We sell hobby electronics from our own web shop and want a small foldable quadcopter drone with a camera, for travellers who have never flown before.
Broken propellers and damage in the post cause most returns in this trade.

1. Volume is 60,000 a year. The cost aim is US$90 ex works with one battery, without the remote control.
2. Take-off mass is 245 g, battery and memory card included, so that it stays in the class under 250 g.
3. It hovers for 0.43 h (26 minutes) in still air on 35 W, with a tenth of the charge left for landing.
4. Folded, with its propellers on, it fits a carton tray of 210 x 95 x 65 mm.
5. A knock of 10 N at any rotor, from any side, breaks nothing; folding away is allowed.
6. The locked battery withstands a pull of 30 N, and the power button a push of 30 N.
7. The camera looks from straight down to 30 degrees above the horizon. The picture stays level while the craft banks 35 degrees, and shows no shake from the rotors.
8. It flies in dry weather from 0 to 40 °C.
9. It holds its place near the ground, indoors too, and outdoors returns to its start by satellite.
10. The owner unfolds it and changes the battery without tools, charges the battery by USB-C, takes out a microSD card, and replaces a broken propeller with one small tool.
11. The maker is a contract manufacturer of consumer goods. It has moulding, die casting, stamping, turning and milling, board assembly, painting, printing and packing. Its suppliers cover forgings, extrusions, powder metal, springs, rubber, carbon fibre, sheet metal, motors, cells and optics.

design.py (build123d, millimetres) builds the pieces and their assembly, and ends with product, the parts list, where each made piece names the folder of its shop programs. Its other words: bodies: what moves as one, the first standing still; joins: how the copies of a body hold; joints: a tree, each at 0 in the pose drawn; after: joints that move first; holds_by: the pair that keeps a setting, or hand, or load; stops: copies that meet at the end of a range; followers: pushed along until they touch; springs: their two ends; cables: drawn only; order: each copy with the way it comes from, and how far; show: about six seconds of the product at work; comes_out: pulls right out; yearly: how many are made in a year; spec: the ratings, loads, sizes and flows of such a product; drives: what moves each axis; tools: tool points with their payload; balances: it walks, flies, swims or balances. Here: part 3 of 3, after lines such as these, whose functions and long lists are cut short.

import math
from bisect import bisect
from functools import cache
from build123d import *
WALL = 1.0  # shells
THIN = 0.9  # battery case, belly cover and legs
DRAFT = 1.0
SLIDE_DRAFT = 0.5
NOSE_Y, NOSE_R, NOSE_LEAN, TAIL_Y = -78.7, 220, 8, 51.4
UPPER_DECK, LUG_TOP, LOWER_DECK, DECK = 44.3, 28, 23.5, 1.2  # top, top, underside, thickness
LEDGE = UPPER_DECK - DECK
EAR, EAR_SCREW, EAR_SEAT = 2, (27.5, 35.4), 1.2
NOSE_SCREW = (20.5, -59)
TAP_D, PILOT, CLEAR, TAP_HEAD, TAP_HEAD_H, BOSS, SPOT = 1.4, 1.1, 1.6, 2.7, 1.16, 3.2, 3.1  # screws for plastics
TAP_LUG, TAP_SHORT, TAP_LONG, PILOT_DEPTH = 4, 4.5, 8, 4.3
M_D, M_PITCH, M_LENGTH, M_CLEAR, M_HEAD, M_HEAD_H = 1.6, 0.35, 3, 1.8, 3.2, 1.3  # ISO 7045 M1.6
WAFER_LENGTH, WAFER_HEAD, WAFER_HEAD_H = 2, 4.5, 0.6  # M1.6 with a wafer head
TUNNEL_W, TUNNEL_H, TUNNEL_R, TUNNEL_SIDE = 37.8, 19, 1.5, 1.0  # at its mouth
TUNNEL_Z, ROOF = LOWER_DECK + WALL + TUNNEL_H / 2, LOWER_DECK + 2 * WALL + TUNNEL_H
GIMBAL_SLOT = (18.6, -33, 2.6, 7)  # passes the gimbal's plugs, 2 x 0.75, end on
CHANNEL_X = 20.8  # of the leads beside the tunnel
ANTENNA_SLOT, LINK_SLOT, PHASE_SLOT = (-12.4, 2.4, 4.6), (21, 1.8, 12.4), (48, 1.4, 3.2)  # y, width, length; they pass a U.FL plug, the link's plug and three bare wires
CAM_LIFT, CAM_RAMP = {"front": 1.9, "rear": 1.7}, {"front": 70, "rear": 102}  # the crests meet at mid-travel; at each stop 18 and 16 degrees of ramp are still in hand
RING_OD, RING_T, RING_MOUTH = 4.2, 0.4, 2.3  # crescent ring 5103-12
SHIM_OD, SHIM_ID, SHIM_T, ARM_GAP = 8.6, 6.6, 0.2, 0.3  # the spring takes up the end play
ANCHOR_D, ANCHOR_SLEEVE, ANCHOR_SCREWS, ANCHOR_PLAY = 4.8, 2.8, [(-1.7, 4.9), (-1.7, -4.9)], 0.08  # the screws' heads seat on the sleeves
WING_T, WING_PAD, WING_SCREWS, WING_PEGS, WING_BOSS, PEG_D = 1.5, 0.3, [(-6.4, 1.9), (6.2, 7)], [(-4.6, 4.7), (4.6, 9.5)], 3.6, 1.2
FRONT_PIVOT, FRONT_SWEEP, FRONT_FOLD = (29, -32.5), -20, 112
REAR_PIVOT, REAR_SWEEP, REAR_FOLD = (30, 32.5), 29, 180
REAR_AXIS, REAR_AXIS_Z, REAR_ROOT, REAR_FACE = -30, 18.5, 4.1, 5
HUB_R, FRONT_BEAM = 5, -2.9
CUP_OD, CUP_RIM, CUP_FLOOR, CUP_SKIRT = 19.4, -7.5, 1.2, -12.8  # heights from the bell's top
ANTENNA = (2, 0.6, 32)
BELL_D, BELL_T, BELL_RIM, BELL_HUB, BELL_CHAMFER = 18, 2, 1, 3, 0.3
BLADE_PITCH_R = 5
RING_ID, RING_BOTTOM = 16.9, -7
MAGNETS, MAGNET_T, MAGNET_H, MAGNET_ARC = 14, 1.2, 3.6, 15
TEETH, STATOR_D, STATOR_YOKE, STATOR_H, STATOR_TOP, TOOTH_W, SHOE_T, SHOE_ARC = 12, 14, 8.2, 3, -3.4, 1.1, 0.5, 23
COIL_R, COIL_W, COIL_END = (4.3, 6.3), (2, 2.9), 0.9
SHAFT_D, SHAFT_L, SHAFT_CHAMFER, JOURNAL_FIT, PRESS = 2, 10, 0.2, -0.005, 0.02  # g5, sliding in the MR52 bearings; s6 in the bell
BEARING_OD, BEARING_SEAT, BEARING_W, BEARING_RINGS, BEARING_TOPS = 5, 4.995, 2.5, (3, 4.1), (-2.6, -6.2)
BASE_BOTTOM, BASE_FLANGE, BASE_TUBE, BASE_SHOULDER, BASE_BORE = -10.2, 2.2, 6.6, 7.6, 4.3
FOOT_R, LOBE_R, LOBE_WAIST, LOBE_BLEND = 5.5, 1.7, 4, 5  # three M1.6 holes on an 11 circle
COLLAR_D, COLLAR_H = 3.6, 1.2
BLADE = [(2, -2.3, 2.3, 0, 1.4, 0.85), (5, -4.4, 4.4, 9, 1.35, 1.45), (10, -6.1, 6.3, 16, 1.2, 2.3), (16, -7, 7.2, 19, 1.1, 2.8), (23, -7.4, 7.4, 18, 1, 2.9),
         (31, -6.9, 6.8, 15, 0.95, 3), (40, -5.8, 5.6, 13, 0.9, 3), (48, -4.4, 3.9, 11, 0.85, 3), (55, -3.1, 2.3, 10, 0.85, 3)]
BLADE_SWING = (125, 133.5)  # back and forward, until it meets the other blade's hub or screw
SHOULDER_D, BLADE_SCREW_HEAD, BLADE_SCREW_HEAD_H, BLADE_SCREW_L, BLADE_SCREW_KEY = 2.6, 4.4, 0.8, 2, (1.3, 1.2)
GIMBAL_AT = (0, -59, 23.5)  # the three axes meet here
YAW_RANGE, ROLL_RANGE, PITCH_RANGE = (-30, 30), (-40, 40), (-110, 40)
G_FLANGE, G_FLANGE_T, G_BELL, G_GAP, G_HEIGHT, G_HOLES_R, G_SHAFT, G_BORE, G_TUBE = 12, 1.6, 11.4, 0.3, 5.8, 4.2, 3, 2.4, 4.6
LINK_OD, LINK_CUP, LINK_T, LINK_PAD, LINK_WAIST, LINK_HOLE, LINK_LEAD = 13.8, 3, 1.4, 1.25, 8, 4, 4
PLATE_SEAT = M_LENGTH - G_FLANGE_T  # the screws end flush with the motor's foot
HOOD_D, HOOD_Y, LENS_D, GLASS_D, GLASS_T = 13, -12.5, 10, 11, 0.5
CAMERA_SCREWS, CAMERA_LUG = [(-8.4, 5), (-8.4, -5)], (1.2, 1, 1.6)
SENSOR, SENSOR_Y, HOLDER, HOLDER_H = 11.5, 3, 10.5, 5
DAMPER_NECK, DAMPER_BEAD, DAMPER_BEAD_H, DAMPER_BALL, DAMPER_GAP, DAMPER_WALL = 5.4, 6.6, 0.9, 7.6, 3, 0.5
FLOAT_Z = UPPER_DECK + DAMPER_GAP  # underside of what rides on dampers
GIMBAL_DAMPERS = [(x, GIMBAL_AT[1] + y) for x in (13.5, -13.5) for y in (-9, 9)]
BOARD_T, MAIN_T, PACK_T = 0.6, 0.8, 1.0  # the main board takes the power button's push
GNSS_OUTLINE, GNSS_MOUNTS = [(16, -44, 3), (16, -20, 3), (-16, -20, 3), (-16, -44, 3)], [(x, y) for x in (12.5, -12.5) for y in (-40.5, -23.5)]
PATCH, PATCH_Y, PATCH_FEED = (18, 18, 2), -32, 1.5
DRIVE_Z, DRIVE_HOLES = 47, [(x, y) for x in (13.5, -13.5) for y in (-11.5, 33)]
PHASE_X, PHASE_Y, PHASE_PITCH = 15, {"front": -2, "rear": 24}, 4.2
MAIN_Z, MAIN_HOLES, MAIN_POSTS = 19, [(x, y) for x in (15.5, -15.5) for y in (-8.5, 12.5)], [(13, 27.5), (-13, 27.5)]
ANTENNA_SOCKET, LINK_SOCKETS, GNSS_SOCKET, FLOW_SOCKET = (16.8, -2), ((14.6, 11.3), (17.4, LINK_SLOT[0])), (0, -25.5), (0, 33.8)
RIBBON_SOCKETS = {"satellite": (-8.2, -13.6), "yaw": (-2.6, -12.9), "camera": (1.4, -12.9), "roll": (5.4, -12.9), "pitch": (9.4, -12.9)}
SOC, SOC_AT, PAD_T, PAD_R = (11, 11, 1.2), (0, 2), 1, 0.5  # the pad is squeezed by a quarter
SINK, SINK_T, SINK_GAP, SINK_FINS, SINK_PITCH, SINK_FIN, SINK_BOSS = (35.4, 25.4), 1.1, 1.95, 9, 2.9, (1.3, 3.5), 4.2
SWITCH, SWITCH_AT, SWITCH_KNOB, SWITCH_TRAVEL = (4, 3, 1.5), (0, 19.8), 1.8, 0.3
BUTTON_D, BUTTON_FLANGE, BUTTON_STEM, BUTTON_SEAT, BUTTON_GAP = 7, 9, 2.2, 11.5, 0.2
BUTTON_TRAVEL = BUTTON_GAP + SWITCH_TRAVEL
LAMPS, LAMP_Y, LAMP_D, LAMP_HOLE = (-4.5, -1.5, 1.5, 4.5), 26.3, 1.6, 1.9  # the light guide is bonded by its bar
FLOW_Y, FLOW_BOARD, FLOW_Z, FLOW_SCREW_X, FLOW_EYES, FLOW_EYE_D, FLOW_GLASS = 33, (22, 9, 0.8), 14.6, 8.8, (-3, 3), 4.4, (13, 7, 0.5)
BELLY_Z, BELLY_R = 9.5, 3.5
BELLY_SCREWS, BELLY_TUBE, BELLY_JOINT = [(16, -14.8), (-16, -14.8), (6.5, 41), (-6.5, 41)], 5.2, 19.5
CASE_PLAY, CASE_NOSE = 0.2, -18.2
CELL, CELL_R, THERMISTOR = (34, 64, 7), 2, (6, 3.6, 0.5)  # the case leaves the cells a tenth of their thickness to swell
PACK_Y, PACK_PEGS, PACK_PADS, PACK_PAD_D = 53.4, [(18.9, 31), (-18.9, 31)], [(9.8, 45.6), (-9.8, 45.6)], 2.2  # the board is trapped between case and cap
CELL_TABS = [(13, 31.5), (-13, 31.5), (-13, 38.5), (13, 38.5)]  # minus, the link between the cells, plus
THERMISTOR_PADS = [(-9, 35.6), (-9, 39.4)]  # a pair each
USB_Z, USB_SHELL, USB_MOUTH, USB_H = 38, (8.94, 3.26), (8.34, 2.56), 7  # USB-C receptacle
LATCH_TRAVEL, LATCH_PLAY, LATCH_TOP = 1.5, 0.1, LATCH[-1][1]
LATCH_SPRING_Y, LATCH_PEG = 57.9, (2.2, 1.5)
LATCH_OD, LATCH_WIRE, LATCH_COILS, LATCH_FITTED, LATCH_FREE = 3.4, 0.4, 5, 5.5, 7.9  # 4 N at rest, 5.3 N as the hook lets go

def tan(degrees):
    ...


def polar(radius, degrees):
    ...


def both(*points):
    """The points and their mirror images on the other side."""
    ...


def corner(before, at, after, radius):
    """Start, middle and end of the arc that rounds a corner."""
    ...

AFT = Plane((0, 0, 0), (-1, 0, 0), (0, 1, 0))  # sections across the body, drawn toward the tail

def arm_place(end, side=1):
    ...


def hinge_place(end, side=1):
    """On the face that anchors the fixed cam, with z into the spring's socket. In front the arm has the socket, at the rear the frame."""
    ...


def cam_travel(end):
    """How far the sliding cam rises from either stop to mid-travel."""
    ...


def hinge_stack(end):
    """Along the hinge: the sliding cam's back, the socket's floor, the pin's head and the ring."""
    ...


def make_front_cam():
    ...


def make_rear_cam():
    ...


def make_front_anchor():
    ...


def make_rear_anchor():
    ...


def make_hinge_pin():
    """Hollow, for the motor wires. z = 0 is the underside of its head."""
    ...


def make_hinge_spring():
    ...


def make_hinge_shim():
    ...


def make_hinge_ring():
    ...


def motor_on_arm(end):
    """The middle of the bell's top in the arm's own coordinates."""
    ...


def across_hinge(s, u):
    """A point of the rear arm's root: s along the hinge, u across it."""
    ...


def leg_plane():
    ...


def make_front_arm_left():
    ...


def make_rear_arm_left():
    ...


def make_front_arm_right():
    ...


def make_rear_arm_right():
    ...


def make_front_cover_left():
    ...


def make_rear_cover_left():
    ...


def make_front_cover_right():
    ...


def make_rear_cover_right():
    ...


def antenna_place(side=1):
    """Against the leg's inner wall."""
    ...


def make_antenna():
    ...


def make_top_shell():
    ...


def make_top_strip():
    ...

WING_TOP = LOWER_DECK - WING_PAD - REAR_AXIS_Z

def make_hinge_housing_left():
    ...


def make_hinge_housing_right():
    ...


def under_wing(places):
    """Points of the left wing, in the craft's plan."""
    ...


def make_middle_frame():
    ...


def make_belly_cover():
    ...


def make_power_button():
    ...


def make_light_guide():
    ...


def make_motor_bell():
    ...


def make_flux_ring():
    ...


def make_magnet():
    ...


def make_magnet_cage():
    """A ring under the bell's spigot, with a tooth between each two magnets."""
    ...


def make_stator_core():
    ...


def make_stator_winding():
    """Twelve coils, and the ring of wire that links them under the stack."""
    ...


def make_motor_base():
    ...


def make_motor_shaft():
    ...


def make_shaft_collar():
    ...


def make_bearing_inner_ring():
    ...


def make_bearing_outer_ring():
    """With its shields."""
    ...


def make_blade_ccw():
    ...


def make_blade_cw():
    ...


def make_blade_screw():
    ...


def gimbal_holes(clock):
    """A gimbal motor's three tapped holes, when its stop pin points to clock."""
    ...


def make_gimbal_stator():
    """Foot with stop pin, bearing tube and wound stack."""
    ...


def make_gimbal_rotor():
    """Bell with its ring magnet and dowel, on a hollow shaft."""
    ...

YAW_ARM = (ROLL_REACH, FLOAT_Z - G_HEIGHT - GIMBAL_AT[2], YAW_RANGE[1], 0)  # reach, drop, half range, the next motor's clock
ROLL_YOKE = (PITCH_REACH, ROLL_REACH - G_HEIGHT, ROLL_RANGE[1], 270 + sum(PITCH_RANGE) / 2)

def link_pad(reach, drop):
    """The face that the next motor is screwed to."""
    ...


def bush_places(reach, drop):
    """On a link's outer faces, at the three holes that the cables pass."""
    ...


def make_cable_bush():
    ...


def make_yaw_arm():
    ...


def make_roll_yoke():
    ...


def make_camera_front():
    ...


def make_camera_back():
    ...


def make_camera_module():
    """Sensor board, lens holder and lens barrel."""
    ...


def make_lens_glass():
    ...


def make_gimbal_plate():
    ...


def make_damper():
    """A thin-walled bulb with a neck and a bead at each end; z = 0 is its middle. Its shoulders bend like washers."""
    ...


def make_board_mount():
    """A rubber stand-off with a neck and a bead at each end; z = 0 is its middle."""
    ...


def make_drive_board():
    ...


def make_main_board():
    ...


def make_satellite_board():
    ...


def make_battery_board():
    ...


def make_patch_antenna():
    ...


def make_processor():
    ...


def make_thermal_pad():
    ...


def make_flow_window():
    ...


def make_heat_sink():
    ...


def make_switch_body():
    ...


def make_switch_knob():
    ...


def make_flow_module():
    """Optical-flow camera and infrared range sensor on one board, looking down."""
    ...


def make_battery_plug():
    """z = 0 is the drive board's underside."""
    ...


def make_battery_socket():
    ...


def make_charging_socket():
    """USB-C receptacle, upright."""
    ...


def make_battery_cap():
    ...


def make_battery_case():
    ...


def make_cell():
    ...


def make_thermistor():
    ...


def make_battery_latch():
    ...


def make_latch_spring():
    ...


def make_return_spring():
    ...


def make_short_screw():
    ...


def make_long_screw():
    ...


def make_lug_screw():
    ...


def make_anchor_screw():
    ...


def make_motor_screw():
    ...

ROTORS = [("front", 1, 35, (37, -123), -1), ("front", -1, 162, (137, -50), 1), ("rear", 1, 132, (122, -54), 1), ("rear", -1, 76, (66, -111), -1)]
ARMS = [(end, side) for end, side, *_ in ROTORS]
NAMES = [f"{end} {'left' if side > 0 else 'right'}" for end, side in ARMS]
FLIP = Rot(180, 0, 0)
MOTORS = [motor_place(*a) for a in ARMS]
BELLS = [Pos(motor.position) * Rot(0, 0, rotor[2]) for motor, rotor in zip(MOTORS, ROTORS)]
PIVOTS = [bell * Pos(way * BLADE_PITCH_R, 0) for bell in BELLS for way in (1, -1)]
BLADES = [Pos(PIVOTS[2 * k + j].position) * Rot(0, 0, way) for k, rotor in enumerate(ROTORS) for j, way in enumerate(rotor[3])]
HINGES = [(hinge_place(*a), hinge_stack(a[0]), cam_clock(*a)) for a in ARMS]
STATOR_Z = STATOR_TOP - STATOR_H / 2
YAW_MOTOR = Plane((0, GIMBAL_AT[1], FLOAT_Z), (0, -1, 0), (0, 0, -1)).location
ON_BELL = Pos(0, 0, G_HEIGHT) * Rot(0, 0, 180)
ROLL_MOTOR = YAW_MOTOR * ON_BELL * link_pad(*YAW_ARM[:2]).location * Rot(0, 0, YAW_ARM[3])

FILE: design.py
PITCH_MOTOR = ROLL_MOTOR * ON_BELL * link_pad(*ROLL_YOKE[:2]).location * Rot(0, 0, ROLL_YOKE[3])
GIMBAL_MOTORS = [YAW_MOTOR, ROLL_MOTOR, PITCH_MOTOR]
GIMBAL_BELLS = [YAW_MOTOR, ROLL_MOTOR, Plane(PITCH_MOTOR.position, (0, -1, 0), (-1, 0, 0)).location]
GIMBAL_SCREWS = [YAW_MOTOR * Pos(x, y, -PLATE_SEAT) * FLIP for x, y in gimbal_holes(0)] + [
    motor * Rot(0, 0, -link[3]) * Pos(x, y, -LINK_PAD - (G_FLANGE / 2 + 0.4 - y + M_HEAD / 2) * tan(DRAFT)) * FLIP
    for motor, link in ((ROLL_MOTOR, YAW_ARM), (PITCH_MOTOR, ROLL_YOKE)) for x, y in gimbal_holes(link[3])]
CAMERA = Pos(GIMBAL_AT)

CELL_Y = CASE_NOSE + THIN + 0.2
CELL_Z = TUNNEL_Z - TUNNEL_H / 2 + CASE_PLAY + THIN + (TAIL_Y - CELL_Y) * tan(SLIDE_DRAFT)
CELLS = [Pos(0, CELL_Y, CELL_Z) * Rot(-SLIDE_DRAFT, 0, 0) * Pos(0, 0, k * CELL[2]) for k in range(2)]
THERMISTORS = [place * Pos(0, CELL[1], CELL[2] - THERMISTOR[1] / 2 - 0.3) * AFT.location for place in CELLS]
PACK = AFT.offset(PACK_Y).location

SHORT_SCREWS = {
    "nose": [Pos(x, y, LEDGE) * FLIP for x, y in both(NOSE_SCREW)],
    "belly": [Pos(x, y, BELLY_JOINT - WALL) * FLIP for x, y in BELLY_SCREWS],
    "flow": [Pos(x, y, FLOW_Z + FLOW_BOARD[2]) for x, y in both((FLOW_SCREW_X, FLOW_Y))],
    "camera": [CAMERA * AFT.location * Pos(-x, z, EAR_SEAT) for x, z in CAMERA_SCREWS],
    "wing": [Pos(side * x, y, REAR_AXIS_Z + WING_TOP - WING_T + (z - ARM_GAP) * tan(DRAFT)) * FLIP for side in (1, -1) for (x, y), (_, z) in zip(under_wing(WING_SCREWS), WING_SCREWS)],
}

if __name__ == "__main__":
    base, bell, flux_ring, magnet, core, winding = make_motor_base(), make_motor_bell(), make_flux_ring(), make_magnet(), make_stator_core(), make_stator_winding()
    shaft, collar, inner_ring, outer_ring = make_motor_shaft(), make_shaft_collar(), make_bearing_inner_ring(), make_bearing_outer_ring()
    pin, spring, shim, ring = make_hinge_pin(), make_hinge_spring(), make_hinge_shim(), make_hinge_ring()
    front_anchor, rear_anchor, front_cam, rear_cam = make_front_anchor(), make_rear_anchor(), make_front_cam(), make_rear_cam()
    blade_cw, blade_ccw, blade_screw = make_blade_cw(), make_blade_ccw(), make_blade_screw()
    gimbal_stator, gimbal_rotor, damper, cell, antenna = make_gimbal_stator(), make_gimbal_rotor(), make_damper(), make_cell(), make_antenna()
    bush, cage, mount, thermistor, anchor_screw = make_cable_bush(), make_magnet_cage(), make_board_mount(), make_thermistor(), make_anchor_screw()
    short_screw, long_screw, motor_screw, lug_screw = make_short_screw(), make_long_screw(), make_motor_screw(), make_lug_screw()
    assembly = Compound(children=[
        Location() * make_middle_frame(),  # Middle frame-1
        Location() * make_top_shell(),  # Top shell-1
        Location() * make_top_strip(),  # Top strip-1
        Location() * make_belly_cover(),  # Belly cover-1
        arm_place("front", 1) * make_front_arm_left(),  # Front arm left-1
        arm_place("front", -1) * make_front_arm_right(),  # Front arm right-1
        arm_place("rear", 1) * make_rear_arm_left(),  # Rear arm left-1
        arm_place("rear", -1) * make_rear_arm_right(),  # Rear arm right-1
        arm_place("front", 1) * make_front_cover_left(),  # Front cover left-1
        arm_place("front", -1) * make_front_cover_right(),  # Front cover right-1
        arm_place("rear", 1) * make_rear_cover_left(),  # Rear cover left-1
        arm_place("rear", -1) * make_rear_cover_right(),  # Rear cover right-1
        *[arm_place("front", side) * antenna_place(side) * antenna for side in (1, -1)],  # Antenna
        *[place * front_anchor for place, _, _ in HINGES[:2]],  # Front anchor
        *[place * rear_anchor for place, _, _ in HINGES[2:]],  # Rear anchor
        *[place * Pos(0, 0, stack[0]) * Rot(0, 0, clock) * FLIP * front_cam for place, stack, clock in HINGES[:2]],  # Front cam
        *[place * Pos(0, 0, stack[0]) * Rot(0, 0, clock) * FLIP * rear_cam for place, stack, clock in HINGES[2:]],  # Rear cam
        *[place * Pos(x, y, LEDGE - UPPER_DECK - DECK) * FLIP * anchor_screw for place, _, _ in HINGES[:2] for x, y in ANCHOR_SCREWS],  # Anchor screw
        *[place * Pos(0, 0, stack[0]) * spring for place, stack, _ in HINGES],  # Hinge spring
        *[place * Pos(0, 0, stack[2]) * pin for place, stack, _ in HINGES],  # Hinge pin
        *[place * Pos(0, 0, stack[3] - RING_T) * ring for place, stack, _ in HINGES],  # Hinge ring
        hinge_place("rear", 1) * make_hinge_housing_left(),  # Hinge housing left-1
        hinge_place("rear", -1) * make_hinge_housing_right(),  # Hinge housing right-1
        *[Pos(x, y, LUG_TOP + EAR_SEAT) * lug_screw for x, y in both(EAR_SCREW)],  # Lug screw
        *[Pos(x, y, DRIVE_Z + BOARD_T) * lug_screw for x, y in DRIVE_HOLES],  # Lug screw
        *[place * shim for place, _, _ in HINGES],  # Hinge shim
        *[motor * base for motor in MOTORS],  # Motor base
        *[motor * Pos(0, 0, STATOR_Z) * core for motor in MOTORS],  # Stator core
        *[motor * Pos(0, 0, STATOR_Z) * winding for motor in MOTORS],  # Stator winding
        *[motor * Pos(0, 0, top - BEARING_W) * outer_ring for motor in MOTORS for top in BEARING_TOPS],  # Bearing outer ring
        *[motor * Pos(0, 0, top - BEARING_W) * inner_ring for motor in MOTORS for top in BEARING_TOPS],  # Bearing inner ring
        *[place * bell for place in BELLS],  # Motor bell
        *[place * Pos(0, 0, RING_BOTTOM) * flux_ring for place in BELLS],  # Flux ring
        *[place * cage for place in BELLS],  # Magnet cage
        *[place * Rot(0, 0, k * 360 / MAGNETS) * Pos(0, 0, STATOR_Z) * magnet for place in BELLS for k in range(MAGNETS)],  # Magnet
        *[place * Pos(0, 0, -SHAFT_L) * shaft for place in BELLS],  # Motor shaft
        *[place * Pos(0, 0, BEARING_TOPS[1] - BEARING_W - COLLAR_H) * collar for place in BELLS],  # Shaft collar
        *[place * blade_cw for k, place in enumerate(BLADES) if ROTORS[k // 2][4] < 0],  # Blade CW
        *[place * blade_ccw for k, place in enumerate(BLADES) if ROTORS[k // 2][4] > 0],  # Blade CCW
        *[place * blade_screw for place in PIVOTS],  # Blade screw
        *[motor * Pos(*polar(FOOT_R, turn), BASE_BOTTOM - CUP_FLOOR) * FLIP * motor_screw for motor in MOTORS for turn in (0, 120, 240)],  # Motor screw
        *[place * motor_screw for place in GIMBAL_SCREWS],  # Motor screw
        *[Pos(x, y, UPPER_DECK + DAMPER_GAP / 2) * damper for x, y in GIMBAL_DAMPERS],  # Damper
        *[Pos(x, y, UPPER_DECK + DAMPER_GAP / 2) * mount for x, y in GNSS_MOUNTS],  # Board mount
        Pos(0, GIMBAL_AT[1], FLOAT_Z) * make_gimbal_plate(),  # Gimbal plate-1
        *[place * gimbal_stator for place in GIMBAL_MOTORS],  # Gimbal stator
        *[place * gimbal_rotor for place in GIMBAL_BELLS],  # Gimbal rotor
        YAW_MOTOR * ON_BELL * make_yaw_arm(),  # Yaw arm-1
        ROLL_MOTOR * ON_BELL * make_roll_yoke(),  # Roll yoke-1
        *[motor * ON_BELL * place * bush for motor, link in ((YAW_MOTOR, YAW_ARM), (ROLL_MOTOR, ROLL_YOKE)) for place in bush_places(*link[:2])],  # Cable bush
        CAMERA * make_camera_front(),  # Camera front-1
        CAMERA * make_camera_back(),  # Camera back-1
        CAMERA * make_camera_module(),  # Camera module-1
        CAMERA * AFT.offset(HOOD_Y + GLASS_T).location * make_lens_glass(),  # Lens glass-1
        Pos(0, 0, DRIVE_Z) * make_drive_board(),  # Drive board-1
        Pos(0, 0, DRIVE_Z) * make_battery_plug(),  # Battery plug-1
        Pos(0, 0, FLOAT_Z) * make_satellite_board(),  # Satellite board-1
        Pos(0, PATCH_Y, FLOAT_Z + BOARD_T) * make_patch_antenna(),  # Patch antenna-1
        Pos(0, 0, MAIN_Z) * make_main_board(),  # Main board-1
        Pos(*SOC_AT, MAIN_Z) * FLIP * make_processor(),  # Processor-1
        Pos(*SOC_AT, MAIN_Z - SINK_GAP) * make_thermal_pad(),  # Thermal pad-1
        Pos(*SOC_AT, MAIN_Z) * make_heat_sink(),  # Heat sink-1
        Pos(*SWITCH_AT, MAIN_Z) * FLIP * make_switch_body(),  # Switch body-1
        Pos(*SWITCH_AT, MAIN_Z) * FLIP * make_switch_knob(),  # Switch knob-1
        Pos(SWITCH_AT) * make_power_button(),  # Power button-1
        Pos(0, LAMP_Y) * make_light_guide(),  # Light guide-1

        Pos(0, FLOW_Y, FLOW_Z) * make_flow_module(),  # Flow module-1
        Pos(0, FLOW_Y, BELLY_Z + THIN) * make_flow_window(),  # Flow window-1
        Location() * make_battery_case(),  # Battery case-1
        Location() * make_battery_cap(),  # Battery cap-1
        *[place * cell for place in CELLS],  # Cell
        *[place * thermistor for place in THERMISTORS],  # Thermistor
        PACK * make_battery_board(),  # Battery board-1
        Pos(0, 0, DRIVE_Z) * make_battery_socket(),  # Battery socket-1
        PACK * Pos(0, USB_Z, PACK_T) * make_charging_socket(),  # Charging socket-1
        Location() * make_battery_latch(),  # Battery latch-1
        Pos(0, LATCH_SPRING_Y, LATCH_TOP) * make_latch_spring(),  # Latch spring-1
        Pos(*SWITCH_AT, BUTTON_SEAT + WALL) * make_return_spring(),  # Return spring-1
        *[place * short_screw for places in SHORT_SCREWS.values() for place in places],  # Short screw
        *[Pos(x, y, MAIN_Z - SINK_GAP - SINK_T) * FLIP * long_screw for x, y in MAIN_HOLES],  # Long screw
    ])


# ---------------------------------------------------------------- cables

WIRE, COAX, BUNDLE, RIBBON = 0.7, 0.81, 1, 0.2  # AWG 28 in PTFE, micro coaxial for a U.FL plug, fourteen finer coaxials in a sleeve, polyimide flex
PHASES = ("black", "red", "yellow")


def numbers(vector):
    return [round(v, 3) for v in vector]


def cable(d, colour, route, side=1):
    """A lead through corners (body, point), each rounded to three diameters."""
    points = [Vector(side * p.X, p.Y, p.Z) for p in (Vector(p) for _, p in route)]
    ways = [(b - a).normalized() for a, b in zip(points, points[1:])]
    through = [(route[0][0], points[0], ways[0])]
    for k in range(1, len(points) - 1):
        start, middle, end = corner(*points[k - 1 : k + 2], max(3.15 * d, 1.2))
        bend = ways[k - 1].get_angle(ways[k])
        stops = [(start, ways[k - 1]), *([(middle, (ways[k - 1] + ways[k]).normalized())] if bend > 50 else []), (end, ways[k])]
        through += [(route[k][0], point, way) for point, way in (stops if bend > 12 else [(middle, (ways[k - 1] + ways[k]).normalized())])]
    through.append((route[-1][0], points[-1], ways[-1]))
    return {"d": d, "finish": f"{colour} plastic", "through": [[body, numbers(point), numbers(way)] for body, point, way in through]}


def beside(route, offset):
    """The route of one wire of a bundle."""
    points, offset = [Vector(p) for _, p in route], Vector(offset)
    ways = [(b - a).normalized() for a, b in zip(points, points[1:])]
    shifted = [(route[0][0], points[0] + offset)]
    for k in range(1, len(points) - 1):
        mitre = (ways[k - 1] + ways[k]).normalized()
        shifted.append((route[k][0], points[k] + offset - ways[k - 1] * (offset.dot(mitre) / ways[k - 1].dot(mitre))))
        offset -= mitre * (2 * offset.dot(mitre))
    return [*shifted, (route[-1][0], points[-1] + offset)]


def on(body, *points, place=Location()):
    return [(body, (place * Pos(*point)).position) for point in points]


def arm_cables(end, side, body):
    """Three phases from the stator along the arm and through the hinge pin to the drive board; in front also the antenna lead."""
    (x, y, z), place, top = motor_on_arm(end), arm_place(end), DRIVE_Z + BOARD_T + WIRE / 2
    leave = [(x - 5.4, y + 1.6, z + STATOR_TOP - STATOR_H - COIL_END), (x - 5.4, y + 1.6, z + BASE_BOTTOM + 0.45)]
    if end == "front":
        trunk = on(body, *leave, (50, -3.6, 42.7), (24, FRONT_BEAM, 38.8), (6.5, -1, 27.5), (0, 0, 26.2), place=place)
        trunk += on("frame", (*FRONT_PIVOT, 50.2), (CHANNEL_X + 0.3, -20, 50))
    else:
        trunk = on(body, *leave, (46, 0.3, 20.9), (9, 0, 18.6), (*across_hinge(2.2, 0), REAR_AXIS_Z), place=place)
        trunk += on("frame", (0, 0, hinge_stack(end)[2] + 2.2), place=hinge_place(end))
    wires = [beside(trunk, (place * Pos(i * (WIRE + COAX) / 4, j * (WIRE + COAX) / 4)).position - place.position) for i, j in ((1, 1), (-1, -1), (-1, 1), (1, -1))]
    cables = []
    for k, colour in enumerate(PHASES):
        pad, lane = PHASE_Y[end] + (k - 1) * PHASE_PITCH, PHASE_SLOT[0] + (k - 1) * 0.8
        if end == "front":
            tail = [(18.6 + 0.7 * k, pad - 0.5, top + 0.9), (PHASE_X, pad, top)]
        else:
            tail = [(10.6, lane, REAR_AXIS_Z), (CHANNEL_X - 0.4, lane, REAR_AXIS_Z), (CHANNEL_X + 0.1, lane, 31 + k), (CHANNEL_X, pad, 38 + k), (20.1, pad, top), (PHASE_X, pad, top)]
        cables.append(cable(WIRE, colour, wires[k] + on("frame", *tail), side))
    if end == "front":
        lx, ly = leg_plane().origin.X, leg_plane().origin.Y
        floor = z + BASE_BOTTOM + 0.7
        u, v, w = (antenna_place(side) * Pos(0, -COAX / 2, ANTENNA[2])).position
        lead = on(body, (u, side * v, w), (lx, ly, floor), *((x + u, y + v, floor) for u, v in (polar(8.2, -103), polar(8.2, -135), polar(7, -175), (-9, 0.7))), place=place)
        (sx, sy), slot, plug = ANTENNA_SOCKET, (CHANNEL_X - 0.5, ANTENNA_SLOT[0] - 0.4), MAIN_Z - 1.3
        cables.append(cable(COAX, "grey", lead + wires[3][2:] + on("frame", (*slot, 48), (*slot, plug), (sx + 2, sy - 5, plug), (sx, sy, plug)), side))
    return cables


def gimbal_cables():
    """The camera's bundle and a flex tail 1.8 wide from each motor. Each ends in a plug in line with it, which passes the hollow shafts and bushes end on."""
    z, run = MAIN_Z - 0.9, LINK_LEAD - 0.2
    route = on("frame", (*RIBBON_SOCKETS["camera"], z), (RIBBON_SOCKETS["camera"][0], -24, z), (GIMBAL_SLOT[0], GIMBAL_SLOT[1] + 2, 34), (*GIMBAL_SLOT[:2], 51), (0, GIMBAL_AT[1], 51.1))
    for body, motor, (reach, drop, *_) in (("yaw", YAW_MOTOR, YAW_ARM), ("roll", ROLL_MOTOR, ROLL_YOKE)):
        route += on(body, (0, 0, run), (reach + 5.2, 0, run), (reach + 5.2, 0, drop), place=motor * ON_BELL)
    route += on("camera", (HOLDER / 2, 0, 0), place=CAMERA)
    cables = [cable(BUNDLE, "black", route), cable(RIBBON, "amber", beside(route, (0, 0, 0.65)))]
    for count, axis, motor, (u, w) in zip((5, 8, 11), ("yaw", "roll", "pitch"), GIMBAL_MOTORS, ((0, -0.65), (0.65, 0), (-0.65, 0))):
        x, y = RIBBON_SOCKETS[axis]
        for way in (1, -1):  # phases, Hall sensors
            layer = beside(route[: count + 1], (u + 0.3 * way * w, 0, w + 0.3 * way * u))[:count]
            layer[:1] = on("frame", (x + 0.5 * way, y, z + 0.2), (x + 0.5 * way, -19.5, z + 0.2))
            cables.append(cable(RIBBON, "amber", layer + on(layer[-1][0], (way * (G_SHAFT / 2 + 0.05), 0, 0.5), place=motor)))
    return cables


def board_cables():
    (upper, lower), top, under = LINK_SOCKETS, DRIVE_Z + BOARD_T + 0.8, MAIN_Z - 0.8
    link = [(*upper, top), (CHANNEL_X, upper[1], top), (CHANNEL_X + 0.7, upper[1], 40), (CHANNEL_X, lower[1], 28), (CHANNEL_X - 0.5, lower[1], under), (*lower, under)]
    links = [cable(RIBBON, "amber", on("frame", *link, place=Pos(0, edge, 0))) for edge in (-3, 3)]
    x, y = RIBBON_SOCKETS["satellite"]
    satellite = [(x, y, under + 0.3), (x, -22.5, under + 0.3), (x, -26, 34), (0, -22, FLOAT_Z - 0.6), (*GNSS_SOCKET, FLOAT_Z - 0.5)]
    fold = [(FLOW_Y - 1, FLOW_Z + 1.2), (39, FLOW_Z + 1.2), (39, 12), (47.3, 12), (48.3, 22), (39, 22), (39, MAIN_Z - 0.5), (FLOW_SOCKET[1], MAIN_Z - 0.5)]  # lets the belly cover lie beside the craft
    ribbons = [cable(RIBBON, "amber", on("frame", *route, place=Pos(edge, 0, 0))) for route in (satellite, [(0, y, z) for y, z in fold]) for edge in (-1, 1)]  # supply and signals
    tabs, leads, face = [], [], PACK_Y - 0.15
    for k, (x, z) in enumerate(CELL_TABS):  # welded to the board before the cells go into the case, and then folded
        _, y, root = (CELLS[k // 2] * Pos(0, CELL[1], CELL[2] / 2)).position
        tabs.append(cable(0.3, "silver", on("battery", (-x, y, root), (-x, y + 2, root), (-x, y + 2, z + 3), (-x, face, z + 3), (-x, face, z))))
    for place, (x, z) in zip(THERMISTORS, THERMISTOR_PADS):
        _, y, middle = place.position
        leads += [cable(0.3, "white", on("battery", (THERMISTOR[0] / 2, y + 0.25, middle + way), (-x - 2, y + 0.6, middle + way), (-x - 2, y + 4, z + way), (-x, face, z + way))) for way in (-0.8, 0.8)]
    return [*links, *ribbons, *tabs, *leads]


# ---------------------------------------------------------------- product

SHELL_RED, DARK, BLACK = "#f0644f plastic", "#3d4042 plastic", "#1c1d1f plastic"
KNOCK = 10  # N at a motor: four times the weight of the craft
UP, DOWN, FORWARD, BACK = [0, 0, 1], [0, 0, -1], [0, -1, 0], [0, 1, 0]


def copies(name, first, count):
    return [f"{name}-{first + k}" for k in range(count)]


def screws(use):
    uses = list(SHORT_SCREWS)
    return copies("Short screw", 1 + sum(len(SHORT_SCREWS[u]) for u in uses[: uses.index(use)]), len(SHORT_SCREWS[use]))


def put(names, way=None, travel=30, **more):
    return {"put": [names] if isinstance(names, str) else names, **({"from": list(way), "travel": travel} if way else {}), **more}


def made(name, material, finish, **more):
    return {name: {"folder": name.lower().replace(" ", "_"), "material": material, "finish": finish, **more}}


def bought(name, sold_as, material, finish, grams=None, **more):
    return {name: {"bought": sold_as, "material": material, "finish": finish, **({"grams": grams} if grams else {}), **more}}


def thread(male, start, end):
    return {"male": male, "d": M_D, "pitch": M_PITCH, "from": list(start), "to": list(end)}


def turn(angle, period=360):
    return (angle + period / 2) % period - period / 2


def heading(place):
    return numbers(Plane(place).z_dir)


bodies, joins, joints, stops, followers, springs, drives, arm_steps, blade_steps, parked = {"frame": ["Middle frame-1"]}, [], [], [], [], [], [], [], [], {}
for k, (name, (end, side, clock, ways, _)) in enumerate(zip(NAMES, ROTORS)):
    parked[name] = {f"{name} rotor": round(turn(side * (FRONT_SWEEP if end == "front" else REAR_SWEEP) - clock, 180)),
                    **{f"{name} blade {j + 1}": turn(clock + 180 * j - way) for j, way in enumerate(ways)}}

for k, (name, (end, side, _, _, sense), (place, stack, _)) in enumerate(zip(NAMES, ROTORS, HINGES)):
    n, front, hand = k + 1, end == "front", name.split()[1]
    arm_copy, cover, fixed_cam, sliding_cam = f"{end.title()} arm {hand}-1", f"{end.title()} cover {hand}-1", f"{end.title()} anchor-{k % 2 + 1}", f"{end.title()} cam-{k % 2 + 1}"
    base_copy, bell_copy, shaft_copy, flux_copy, cage_copy, core_copy, coil_copy, collar_copy, pin_copy, ring_copy, shim_copy, spring_copy = (f"{piece}-{n}" for piece in (
        "Motor base", "Motor bell", "Motor shaft", "Flux ring", "Magnet cage", "Stator core", "Stator winding", "Shaft collar", "Hinge pin", "Hinge ring", "Hinge shim", "Hinge spring"))
    outers, inners, magnets = copies("Bearing outer ring", 2 * n - 1, 2), copies("Bearing inner ring", 2 * n - 1, 2), copies("Magnet", MAGNETS * k + 1, MAGNETS)
    foot_screws, blade_screws = copies("Motor screw", 3 * k + 1, 3), copies("Blade screw", 2 * n - 1, 2)
    blades = copies("Blade CCW" if sense > 0 else "Blade CW", 1 if front else 3, 2)
    arm_body, rotor_body, cam_body = f"{name} arm", f"{name} rotor", f"{name} cam"
    socket_body, inward = arm_body if front else "frame", heading(place)
    outward = [-v for v in inward]

    bodies[arm_body] = [arm_copy, cover, base_copy, core_copy, coil_copy, *outers, *foot_screws, *([f"Antenna-{n}", spring_copy] if front else [fixed_cam, pin_copy, ring_copy, shim_copy])]
    bodies[cam_body] = [sliding_cam]
    bodies[rotor_body] = [bell_copy, shaft_copy, flux_copy, cage_copy, collar_copy, *inners, *magnets, *blade_screws]  # blade and motor screws have a dry nylon patch, which is not listed as a join
    joins += [[cover, arm_copy, "snap"], [core_copy, base_copy, "glue"], [shaft_copy, bell_copy, "press"], [collar_copy, shaft_copy, "glue"], [flux_copy, bell_copy, "glue"],
              [ring_copy, pin_copy, "snap"], [pin_copy, fixed_cam, "press"], *([outer, base_copy, "press"] for outer in outers),
              *([copy, flux_copy, "glue"] for copy in (cage_copy, *magnets)), [f"Antenna-{n}" if front else fixed_cam, arm_copy, "glue"]]

    fold = FRONT_FOLD if front else REAR_FOLD
    joints += [{"name": f"{name} fold", "type": "hinge", "on": "frame", "moves": arm_body, "at": numbers(place.position), "axis": [side * v for v in (outward if front else inward)],
                "range": [0, fold], "holds_by": [sliding_cam, fixed_cam], "lifted": True,
                "after": {**parked[name], **({**parked[f"rear {hand}"], f"rear {hand} fold": REAR_FOLD} if front else {})}},
               {"name": cam_body, "type": "slide", "on": socket_body, "moves": cam_body, "at": numbers(place.position), "axis": inward,
                "range": [round(cam_travel(end) - CAM_LIFT[end], 2), round(cam_travel(end), 2)]},
               {"name": rotor_body, "type": "hinge", "on": arm_body, "moves": rotor_body, "at": numbers(MOTORS[k].position), "axis": UP}]
    stops += [{"joint": f"{name} fold", "at": at, "between": [arm_copy, "Middle frame-1"]} for at in (0, fold)]
    followers.append({"joint": cam_body, "between": [sliding_cam, fixed_cam], "toward": -1})
    springs.append({"copy": spring_copy, "from": [cam_body, numbers((place * Pos(0, 0, stack[0])).position)], "to": [socket_body, numbers((place * Pos(0, 0, stack[1])).position)]})
    # 2700 rpm/V is 3.5 mN m per ampere: 2.3 A lasting, 4.2 A peak. Hover takes 6 mN m at 9,000 rpm; 15 mN m lifts 1.5 N at 14,000
    drives.append({"joint": rotor_body, "by": [core_copy, flux_copy], "rated": 0.008, "peak": 0.015, "speed": 90000, "brake": False})
    for j, blade_copy in enumerate(blades):
        bodies[f"{name} blade {j + 1}"] = [blade_copy]
        blade, other = f"{name} blade {j + 1}", f"{name} blade {2 - j}"
        back, forward = parked[name][blade] - sense * BLADE_SWING[0], parked[name][blade] + sense * BLADE_SWING[1]
        joints.append({"name": blade, "type": "hinge", "on": rotor_body, "moves": blade, "at": numbers(PIVOTS[2 * k + j].position), "axis": UP,
                       "range": sorted((back, forward)), "after": {other: parked[name][other]}, "holds_by": "load"})  # it swings freely, and the spin holds it out
        stops += [{"joint": blade, "at": back, "between": [blade_copy, blades[1 - j]]}, {"joint": blade, "at": forward, "between": [blade_copy, blade_screws[1 - j]]}]

    arm_steps += [
        {"group": f"{name} bell", "steps": [put(bell_copy), put(shaft_copy, DOWN, 12), put(flux_copy, DOWN, 12), put(cage_copy, DOWN, 12), put(magnets, DOWN, 12)]},  # then balanced
        {"group": f"{name} motor", "steps": [put(base_copy), put([outers[0], inners[0]], UP, 6), put([outers[1], inners[1]], DOWN, 8), put([core_copy, coil_copy], UP, 10),
                                             put(f"@{name} bell", UP, 14), put(collar_copy, DOWN, 6)]}]
    if front:  # the cams are greased as they go in; the antenna lead's bare end is threaded through the pin and soldered to its strip before that goes into the leg
        arm_steps += [{"group": f"{name} hinge", "steps": [put(arm_copy), *(put(copy, UP, 18) for copy in (spring_copy, sliding_cam, shim_copy, fixed_cam)), put(pin_copy, DOWN),
                                                           put(ring_copy, [-side, 0, 0], 10), put(f"Antenna-{n}", UP, 48), put(f"@{name} motor", UP, 12), put(foot_screws, DOWN, 50),
                                                           put(cover, DOWN, 50)]},
                      put(f"@{name} hinge", DOWN, 40), put(copies("Anchor screw", 2 * n - 1, 2), UP, 10)]
    else:
        arm_steps += [{"group": arm_body, "steps": [put(arm_copy), put(f"@{name} motor", UP, 12), put(foot_screws, DOWN, 8), put(fixed_cam, inward, 10), put(shim_copy, inward, 10)]},
                      {"group": f"{name} hinge", "steps": [put(f"Hinge housing {hand}-1"), *(put(copy, outward) for copy in (spring_copy, sliding_cam, f"@{arm_body}")),
                                                           put(pin_copy, inward), put(ring_copy, DOWN, 12), put(cover, DOWN, 20)]},
                      put(f"@{name} hinge", DOWN), put(screws("wing")[2 * (k % 2) :][:2], DOWN)]
    blade_steps += [put(blades, UP, 10), put(blade_screws, UP, 10)]

gimbal_screws = [copies("Motor screw", 3 * (len(ROTORS) + k) + 1, 3) for k in range(3)]
bushes = [copies("Cable bush", first, 3) for first in (1, 4)]
bodies |= {
    "yaw": ["Yaw arm-1", "Gimbal rotor-1", "Gimbal stator-2", *gimbal_screws[1], *bushes[0]],
    "roll": ["Roll yoke-1", "Gimbal rotor-2", "Gimbal stator-3", *gimbal_screws[2], *bushes[1]],
    "camera": ["Camera front-1", "Camera back-1", "Gimbal rotor-3", "Camera module-1", "Lens glass-1", *screws("camera")],
    "battery": ["Battery case-1", "Battery cap-1", "Cell-1", "Cell-2", "Battery board-1", "Battery socket-1", "Charging socket-1", "Latch spring-1", *copies("Thermistor", 1, 2)],
    "latch": ["Battery latch-1"],
    "button": ["Power button-1"],
    "knob": ["Switch knob-1"],
}
spin = lambda turns: {f"{name} rotor": 360 * turns * rotor[4] for name, rotor in zip(NAMES, ROTORS)}
folds = lambda end, angle: {f"{end} {hand} fold": angle for hand in ("left", "right")}
spread = {joint: value for values in parked.values() for joint, value in values.items() if "blade" in joint}

craft_steps = [
    put("Middle frame-1"),
    *arm_steps,
    {"group": "drive board", "steps": [put("Drive board-1"), put("Battery plug-1", DOWN, 8)]},
    put("@drive board", UP), put(copies("Lug screw", 3, len(DRIVE_HOLES)), UP),
    put(copies("Damper", 1, 4) + copies("Board mount", 1, 4), UP, 15),
    {"group": "satellite board", "steps": [put("Satellite board-1"), put("Patch antenna-1", UP, 8)]},
    put("@satellite board", UP),
    put("Gimbal plate-1", UP),
    {"group": "camera", "steps": [put("Camera front-1"), put("Lens glass-1", FORWARD, 6), put("Camera module-1", BACK, 18), put("Camera back-1", BACK, 12), put(screws("camera"), BACK, 14)]},
    {"group": "yoke", "steps": [put("Roll yoke-1"), put(bushes[1][0], FORWARD, 4), put(bushes[1][1:], [1, 0, 0], 4),
                                put(["Gimbal stator-3", "Gimbal rotor-3"], [-1, 0, 0], 25), put(gimbal_screws[2], [1, 0, 0], 8), put("@camera", [-1, 0, 0], 25)]},
    {"group": "yaw arm", "steps": [put("Yaw arm-1"), put(bushes[0][0], DOWN, 4), put(bushes[0][1:], BACK, 4),
                                   put(["Gimbal stator-2", "Gimbal rotor-2"], FORWARD, 35), put(gimbal_screws[1], BACK, 8), put("@yoke", FORWARD, 35),
                                   put(["Gimbal stator-1", "Gimbal rotor-1"], UP, 10)]},  # each bell is bonded on the bench
    put("@yaw arm", DOWN, 45), put(gimbal_screws[0], UP, 8),
    {"group": "main board", "steps": [put("Main board-1"), put("Processor-1", DOWN, 5), put(["Switch body-1", "Switch knob-1"], DOWN, 5)]},
    put("@main board", DOWN),
    {"group": "heat sink", "steps": [put("Heat sink-1"), put("Thermal pad-1", UP, 5)]},
    put("@heat sink", DOWN), put(copies("Long screw", 1, 4), DOWN),  # then every lead is plugged in from below
    {"group": "top", "steps": [put("Top shell-1"), put("Top strip-1", UP, 6)]},
    put("@top", UP, 40), put(copies("Lug screw", 1, 2), UP, 35), put(screws("nose"), DOWN, 50),
    {"group": "belly", "steps": [put("Belly cover-1"), put("Flow window-1", UP, 20), put("Flow module-1", UP, 20), put(screws("flow"), UP, 20), put("Light guide-1", UP, 20), put("Power button-1", UP, 20),
                                 put("Return spring-1", UP, 20)]},
    put("@belly", DOWN), put(screws("belly"), DOWN),
    *blade_steps,
]

product = {
    "name": "Folding camera quadcopter, 245 g",
    "yearly": 60000,
    "pieces": {
        **made("Middle frame", "PC-ABS", SHELL_RED), **made("Top shell", "PC-ABS", SHELL_RED), **made("Belly cover", "PC-ABS", SHELL_RED),
        **made("Top strip", "PC", "#35332f plastic"),
        **{name: piece for end in ("Front", "Rear") for kind, nylon in (("arm", "PA6-GF30"), ("cover", "PA6")) for hand in ("left", "right")
           for name, piece in made(f"{end} {kind} {hand}", nylon, DARK).items()},
        **made("Front anchor", "stainless steel 420", "stainless steel", threads=[thread(False, (x, y, LEDGE - UPPER_DECK - DECK), (x, y, 0)) for x, y in ANCHOR_SCREWS]),
        **{name: piece for kind in ("Rear anchor", "Front cam", "Rear cam", "Hinge pin")
           for name, piece in made(kind, "stainless steel 420", "stainless steel").items()},
        **made("Hinge housing left", "aluminium A380", "black paint"), **made("Hinge housing right", "aluminium A380", "black paint"),
        **made("Hinge spring", "spring steel", "steel"),
        **bought("Anchor screw", "wafer-head screw M1.6 x 2, head 4.5, with nylon patch", "steel", "zinc steel", 0.08, threads=[thread(True, (0, 0, 0), (0, 0, -WAFER_LENGTH))]),
        **bought("Hinge ring", "crescent retaining ring 5103-12, groove 2.7 x 0.5", "spring steel", "blackened steel", flexible=True),
        **made("Hinge shim", "PET", BLACK),
        **bought("Antenna", "printed strip antenna 2.4 / 5.8 GHz with solder pads", "FR4", BLACK, 0.3),
        **made("Motor base", "aluminium 6061-T6", "aluminium", threads=[thread(False, (*polar(FOOT_R, a), BASE_BOTTOM), (*polar(FOOT_R, a), BASE_BOTTOM + BASE_FLANGE)) for a in (0, 120, 240)]),
        **made("Motor bell", "aluminium 6061-T6", "aluminium", threads=[thread(False, (x, 0, 0), (x, 0, -BELL_T)) for x in (BLADE_PITCH_R, -BLADE_PITCH_R)]),
        **made("Flux ring", "mild steel S235", "blackened steel"), **made("Motor shaft", "stainless steel 420", "stainless steel"), **made("Shaft collar", "brass C360", "brass"),
        **bought("Stator core", "wound stator 14 x 3, 12 teeth, 2700 KV, 7.7 V 4.2 A", "electrical steel", "#2f5d3a paint", 1.45),
        **bought("Stator winding", "wound stator 14 x 3, 12 teeth, 2700 KV, 7.7 V 4.2 A", "copper", "copper", 1.2),
        **bought("Magnet", "neodymium arc magnet N48H, 16.9 x 1.2 x 3.6, 15 deg", "neodymium", "nickel", 0.066), **made("Magnet cage", "PA6-GF30", BLACK),
        **bought("Bearing outer ring", "ball bearing MR52ZZ 2 x 5 x 2.5", "bearing steel", "steel", 0.14),
        **bought("Bearing inner ring", "ball bearing MR52ZZ 2 x 5 x 2.5", "bearing steel", "steel", 0.06),
        **made("Blade CW", "PA6-GF30", "#34393a plastic"), **made("Blade CCW", "PA6-GF30", "#34393a plastic"),
        **made("Blade screw", "bolt steel 23MnB4", "blackened steel", threads=[thread(True, (0, 0, 0), (0, 0, -BLADE_SCREW_L))]),
        **made("Damper", "silicone", "black rubber"), **made("Board mount", "silicone", "black rubber"), **made("Gimbal plate", "PC", BLACK), **made("Cable bush", "rubber NBR", "black rubber"),
        **made("Yaw arm", "aluminium A380", "black paint"), **made("Roll yoke", "aluminium A380", "black paint"),
        **bought("Gimbal stator", "brushless gimbal motor 12 x 5.8, hollow shaft 2.4, dowel, Hall angle sensors, flex tail, 7.7 V 0.4 A", "aluminium, steel and copper", "black anodised", 1.5,
                 threads=[thread(False, (x, y, 0), (x, y, G_FLANGE_T)) for x, y in gimbal_holes(0)]),
        **bought("Gimbal rotor", "brushless gimbal motor 12 x 5.8, hollow shaft 2.4, dowel, Hall angle sensors, flex tail, 7.7 V 0.4 A", "steel and neodymium", "steel", 1.3),
        **made("Camera front", "PC-ABS", DARK), **made("Camera back", "PC-ABS", DARK),
        **bought("Camera module", "camera module 1/2.5 inch, 12 megapixels, f/2.2 lens, with inertial sensor, 3.3 V 0.6 W", "glass and laminate", BLACK, 3.5),
        **bought("Lens glass", "coated cover glass 11 x 0.5", "glass", "clear"),
        **made("Drive board", "FR4", BLACK), **made("Main board", "FR4", BLACK), **made("Satellite board", "FR4", BLACK), **made("Battery board", "FR4", BLACK),
        **bought("Battery plug", "blade battery connector, 6 ways at 2.5, male, 10 A a blade", "PA9T and gilt copper", BLACK, 0.6),
        **bought("Battery socket", "blade battery connector socket, 6 ways at 2.5, 10 A a way", "PA9T and gilt copper", BLACK, 0.7),
        **bought("Charging socket", "USB-C receptacle, upright, 9 V 3 A", "stainless steel", "stainless steel", 0.5),
        **bought("Patch antenna", "ceramic GNSS patch antenna 18 x 18 x 2", "ceramic", "#d9b08c plastic", 2.6),
        **bought("Processor", "video and radio processor, BGA 11 x 11, 3.3 V 2.2 W", "silicon in epoxy", BLACK, 0.3),
        **made("Thermal pad", "silicone", "grey rubber"), **made("Heat sink", "aluminium A380", "aluminium"),
        **bought("Switch body", "tactile switch 4 x 3 x 1.8, surface mount, 1.6 N", "LCP and steel", "stainless steel", 0.04),
        **bought("Switch knob", "tactile switch 4 x 3 x 1.8, surface mount, 1.6 N", "LCP", BLACK, 0.01),
        **made("Power button", "PC", SHELL_RED), **made("Light guide", "PC", "clear"),
        **bought("Flow module", "optical-flow and infrared range sensor module, 3.3 V 0.2 W", "laminate and glass", BLACK, 0.8),
        **bought("Flow window", "coated cover glass 13 x 7 x 0.5", "glass", "clear"),
        **made("Battery case", "PC-ABS V0", DARK), **made("Battery cap", "PC-ABS V0", SHELL_RED), **made("Battery latch", "PC-ABS", DARK),
        **made("Latch spring", "stainless steel 304", "stainless steel"), **made("Return spring", "stainless steel 304", "stainless steel"),
        **bought("Cell", "lithium pouch cell 703464, 3.85 V, 2200 mAh, 8 C", "foil pouch", "silver foil", 35),
        **bought("Thermistor", "film NTC thermistor 10k, 0.5 thick, with leads", "polyimide", "amber plastic", 0.03),
        "Short screw": {"bought": f"TAPPING {TAP_D}x{TAP_SHORT}", "finish": "zinc steel"},
        "Long screw": {"bought": f"TAPPING {TAP_D}x{TAP_LONG}", "finish": "zinc steel"},
        "Lug screw": {"bought": f"TAPPING {TAP_D}x{TAP_LUG}", "finish": "stainless steel"},
        "Motor screw": {"bought": "ISO7045 M1.6x3", "finish": "blackened steel"},
    },
    "bodies": bodies,
    "joins": [
        *joins, ["Top strip-1", "Top shell-1", "glue"], ["Light guide-1", "Belly cover-1", "glue"], ["Flow window-1", "Belly cover-1", "glue"],
        *([copy, other, "snap"] for kind, rider in (("Damper", "Gimbal plate-1"), ("Board mount", "Satellite board-1")) for copy in copies(kind, 1, 4) for other in ("Middle frame-1", rider)),
        ["Yaw arm-1", "Gimbal rotor-1", "glue"], ["Roll yoke-1", "Gimbal rotor-2", "glue"], ["Camera front-1", "Gimbal rotor-3", "glue"], ["Camera back-1", "Gimbal rotor-3", "glue"],
        *([bush_copy, link, "glue"] for link, three in zip(("Yaw arm-1", "Roll yoke-1"), bushes) for bush_copy in three),
        ["Camera module-1", "Camera front-1", "glue"], ["Lens glass-1", "Camera front-1", "glue"],
        ["Battery plug-1", "Drive board-1", "solder"], ["Patch antenna-1", "Satellite board-1", "solder"], ["Processor-1", "Main board-1", "solder"],
        ["Switch body-1", "Main board-1", "solder"],
        ["Thermal pad-1", "Heat sink-1", "glue"],  # the filled silicone clings by its own tack
        ["Battery socket-1", "Battery board-1", "solder"], ["Charging socket-1", "Battery board-1", "solder"],
        ["Cell-1", "Battery case-1", "glue"], ["Cell-2", "Cell-1", "glue"], ["Thermistor-1", "Cell-1", "glue"], ["Thermistor-2", "Cell-2", "glue"],  # double-sided tape
        ["Battery cap-1", "Battery case-1", "weld"],  # ultrasonic; the pack is replaced whole
    ],
    "joints": [
        *joints,
        {"name": "gimbal yaw", "type": "hinge", "on": "frame", "moves": "yaw", "at": list(GIMBAL_AT), "axis": UP, "range": list(YAW_RANGE)},
        {"name": "gimbal roll", "type": "hinge", "on": "yaw", "moves": "roll", "at": list(GIMBAL_AT), "axis": FORWARD, "range": list(ROLL_RANGE)},
        {"name": "gimbal pitch", "type": "hinge", "on": "roll", "moves": "camera", "at": list(GIMBAL_AT), "axis": [-1, 0, 0], "range": list(PITCH_RANGE)},
        {"name": "battery", "type": "slide", "on": "frame", "moves": "battery", "at": [0, TAIL_Y, TUNNEL_Z], "axis": BACK, "range": [0, TAIL_Y - CASE_NOSE + 1], "comes_out": True,
         "after": {"latch": LATCH_TRAVEL}, "holds_by": ["Battery latch-1", "Middle frame-1"]},
        {"name": "latch", "type": "slide", "on": "battery", "moves": "latch", "at": [0, LATCH_SPRING_Y, LATCH_TOP], "axis": UP, "range": [0, LATCH_TRAVEL]},
        {"name": "button", "type": "slide", "on": "frame", "moves": "button", "at": [*SWITCH_AT, BELLY_Z], "axis": UP, "range": [0, BUTTON_TRAVEL]},
        {"name": "switch", "type": "slide", "on": "frame", "moves": "knob", "at": [*SWITCH_AT, MAIN_Z], "axis": UP, "range": [0, SWITCH_TRAVEL]},
    ],
    "stops": [
        *stops, {"joint": "battery", "at": 0, "between": ["Battery case-1", "Middle frame-1"]},
        {"joint": "latch", "at": 0, "between": ["Battery latch-1", "Battery case-1"]}, {"joint": "latch", "at": LATCH_TRAVEL, "between": ["Battery latch-1", "Battery cap-1"]},
        {"joint": "button", "at": 0, "between": ["Power button-1", "Belly cover-1"]}, {"joint": "button", "at": BUTTON_TRAVEL, "between": ["Power button-1", "Switch body-1"]},
    ],
    "followers": [*followers, {"joint": "switch", "between": ["Switch knob-1", "Power button-1"], "toward": -1}],
    "springs": [*springs, {"copy": "Latch spring-1", "from": ["latch", [0, LATCH_SPRING_Y, LATCH_TOP]], "to": ["battery", [0, LATCH_SPRING_Y, LATCH_TOP + LATCH_FITTED]]},
                {"copy": "Return spring-1", "from": ["button", [*SWITCH_AT, BUTTON_SEAT + WALL]], "to": ["frame", [*SWITCH_AT, MAIN_Z - SWITCH[2]]]}],
    "drives": [*drives, *({"joint": f"gimbal {axis}", "by": [f"Gimbal stator-{k + 1}", f"Gimbal rotor-{k + 1}"], "rated": 0.003, "peak": 0.005, "speed": 100, "brake": False}
                          for k, axis in enumerate(("yaw", "roll", "pitch")))],
    "tools": [{"on": "Camera front-1", "at": [0, GIMBAL_AT[1] + HOOD_Y, GIMBAL_AT[2]], "payload_kg": 0}],  # the camera is the only payload
    "balances": True,
    # Rails
    #   VBAT 7.7 V, 4.6 A in hover, 17 A at full power: two cells, their tabs, a 20 A fuse, a shunt and the protection switches on the battery board, two blades a pole, the drive board.
    #   VMOT 17 A: from VBAT through the drive board's load switch, to the four bridges and to the 3.3 V converter of their controllers.
    #   VBAT 1.9 A, fused at 2.5 A, to the main board by the link's two 5 A contacts. The link also carries the rotor commands, the gauge's bus and ENABLE.
    #   VGIM 1.2 A, fused at 1.5 A on the main board: the three gimbal bridges; each phase has two contacts of 0.3 A.
    #   3.3 V 1 A for the processor and the radio front ends, and 3.3 V 0.4 A for controllers, camera and sensors: two step-down converters on the main board.
    #   USB-C 5 V 2 A: the charger on the battery board, which ends at 8.8 V. The USB-C socket in the belly carries data only.
    # Loads
    #   Four rotor motors: one three-phase bridge each on the drive board, three wires each through the hinge pins; sensorless, no brakes.
    #   Three gimbal motors and their Hall sensors: three bridges and the gimbal controller on the main board, by a flex tail each.
    # Camera, control bus, clock and reset at the processor, its inertial sensor at the gimbal controller, by the bundle.
    #   Satellite receiver and compass, flow and range module: the flight controller, by a ribbon each. The pack's gauge: the same bus, by the two middle blades.
    #   Two antennas: a front-end module each, by the coaxial leads. Two thermistors on the cells: the charger and the gauge.
    # Stop: the power button works a push-button controller, whose ENABLE line switches both converters and the load switch. Held for five seconds it cuts
    #   the drives whatever the firmware does; switched off, the craft draws under 0.1 mA. The pack opens on a short.
    "cables": [*(lead for name, a in zip(NAMES, ARMS) for lead in arm_cables(*a, f"{name} arm")), *gimbal_cables(), *board_cables()],
    "order": [
        {"group": "craft", "steps": craft_steps},
        {"group": "battery board", "steps": [put("Battery board-1"), put("Battery socket-1", FORWARD, 8), put("Charging socket-1", BACK, 8)]},
        {"group": "latch", "steps": [put("Battery latch-1"), put("Latch spring-1", UP, 12)]},
        {"group": "cap", "steps": [put("Battery cap-1"), put("@latch", FORWARD, 15)]},
        {"group": "cells", "steps": [put("Cell-1"), put("Cell-2", UP, 10), put(copies("Thermistor", 1, 2), BACK, 5)]},  # tabs and leads are joined to the board here, in the open
        put("Battery case-1"), put("@cells", [0, 1, -round(tan(SLIDE_DRAFT), 4)], 72), put("@battery board", BACK, 10), put("@cap", BACK, 15),
        put("@craft", FORWARD, 75, aside={"Battery latch-1": [0, 0, LATCH_TRAVEL]}),
    ],
    "show": [
        {"move": {joint: value for values in parked.values() for joint, value in values.items()}, "seconds": 0.5},
        {"move": folds("rear", REAR_FOLD), "seconds": 0.6},
        {"move": folds("front", FRONT_FOLD), "seconds": 0.6},
        {"move": folds("front", 0), "seconds": 0.6},
        {"move": folds("rear", 0), "seconds": 0.6},
        {"move": {**spin(1), **spread}, "seconds": 0.7},
        {"move": {**spin(3), "gimbal pitch": -90}, "seconds": 1, "steady": True},
        {"move": {**spin(5), "gimbal pitch": 10, "gimbal yaw": 25, "gimbal roll": 25}, "seconds": 1, "steady": True},
        {"move": {**spin(7), "gimbal pitch": -20, "gimbal yaw": -25, "gimbal roll": -25}, "seconds": 1, "steady": True},
        {"move": {**spin(8), "gimbal pitch": 0, "gimbal yaw": 0, "gimbal roll": 0}, "seconds": 0.7},
    ],
    "spec": {"grams": 245, "volts": 7.7, "watts": 35, "run_hours": 0.43, "loads": [  # a tenth of the charge is kept for landing
        *({"on": f"Motor base-{n}", "newtons": KNOCK, "way": way, "at": numbers(MOTORS[n - 1].position)}  # every way in which the arm can't give by folding
          for n, way in ((1, UP), (1, DOWN), (1, FORWARD), (3, UP), (3, FORWARD), (3, BACK))),
        {"on": "Blade CW-1", "newtons": 0.75, "way": UP, "at": numbers((BLADES[0] * Pos(BLADE[6][0], 0, BLADE[6][-1])).position)},
        {"on": "Power button-1", "newtons": 30, "way": UP}, {"on": "Battery cap-1", "newtons": 30, "way": BACK}, {"on": "Camera front-1", "newtons": KNOCK / 2, "way": BACK}]},
}
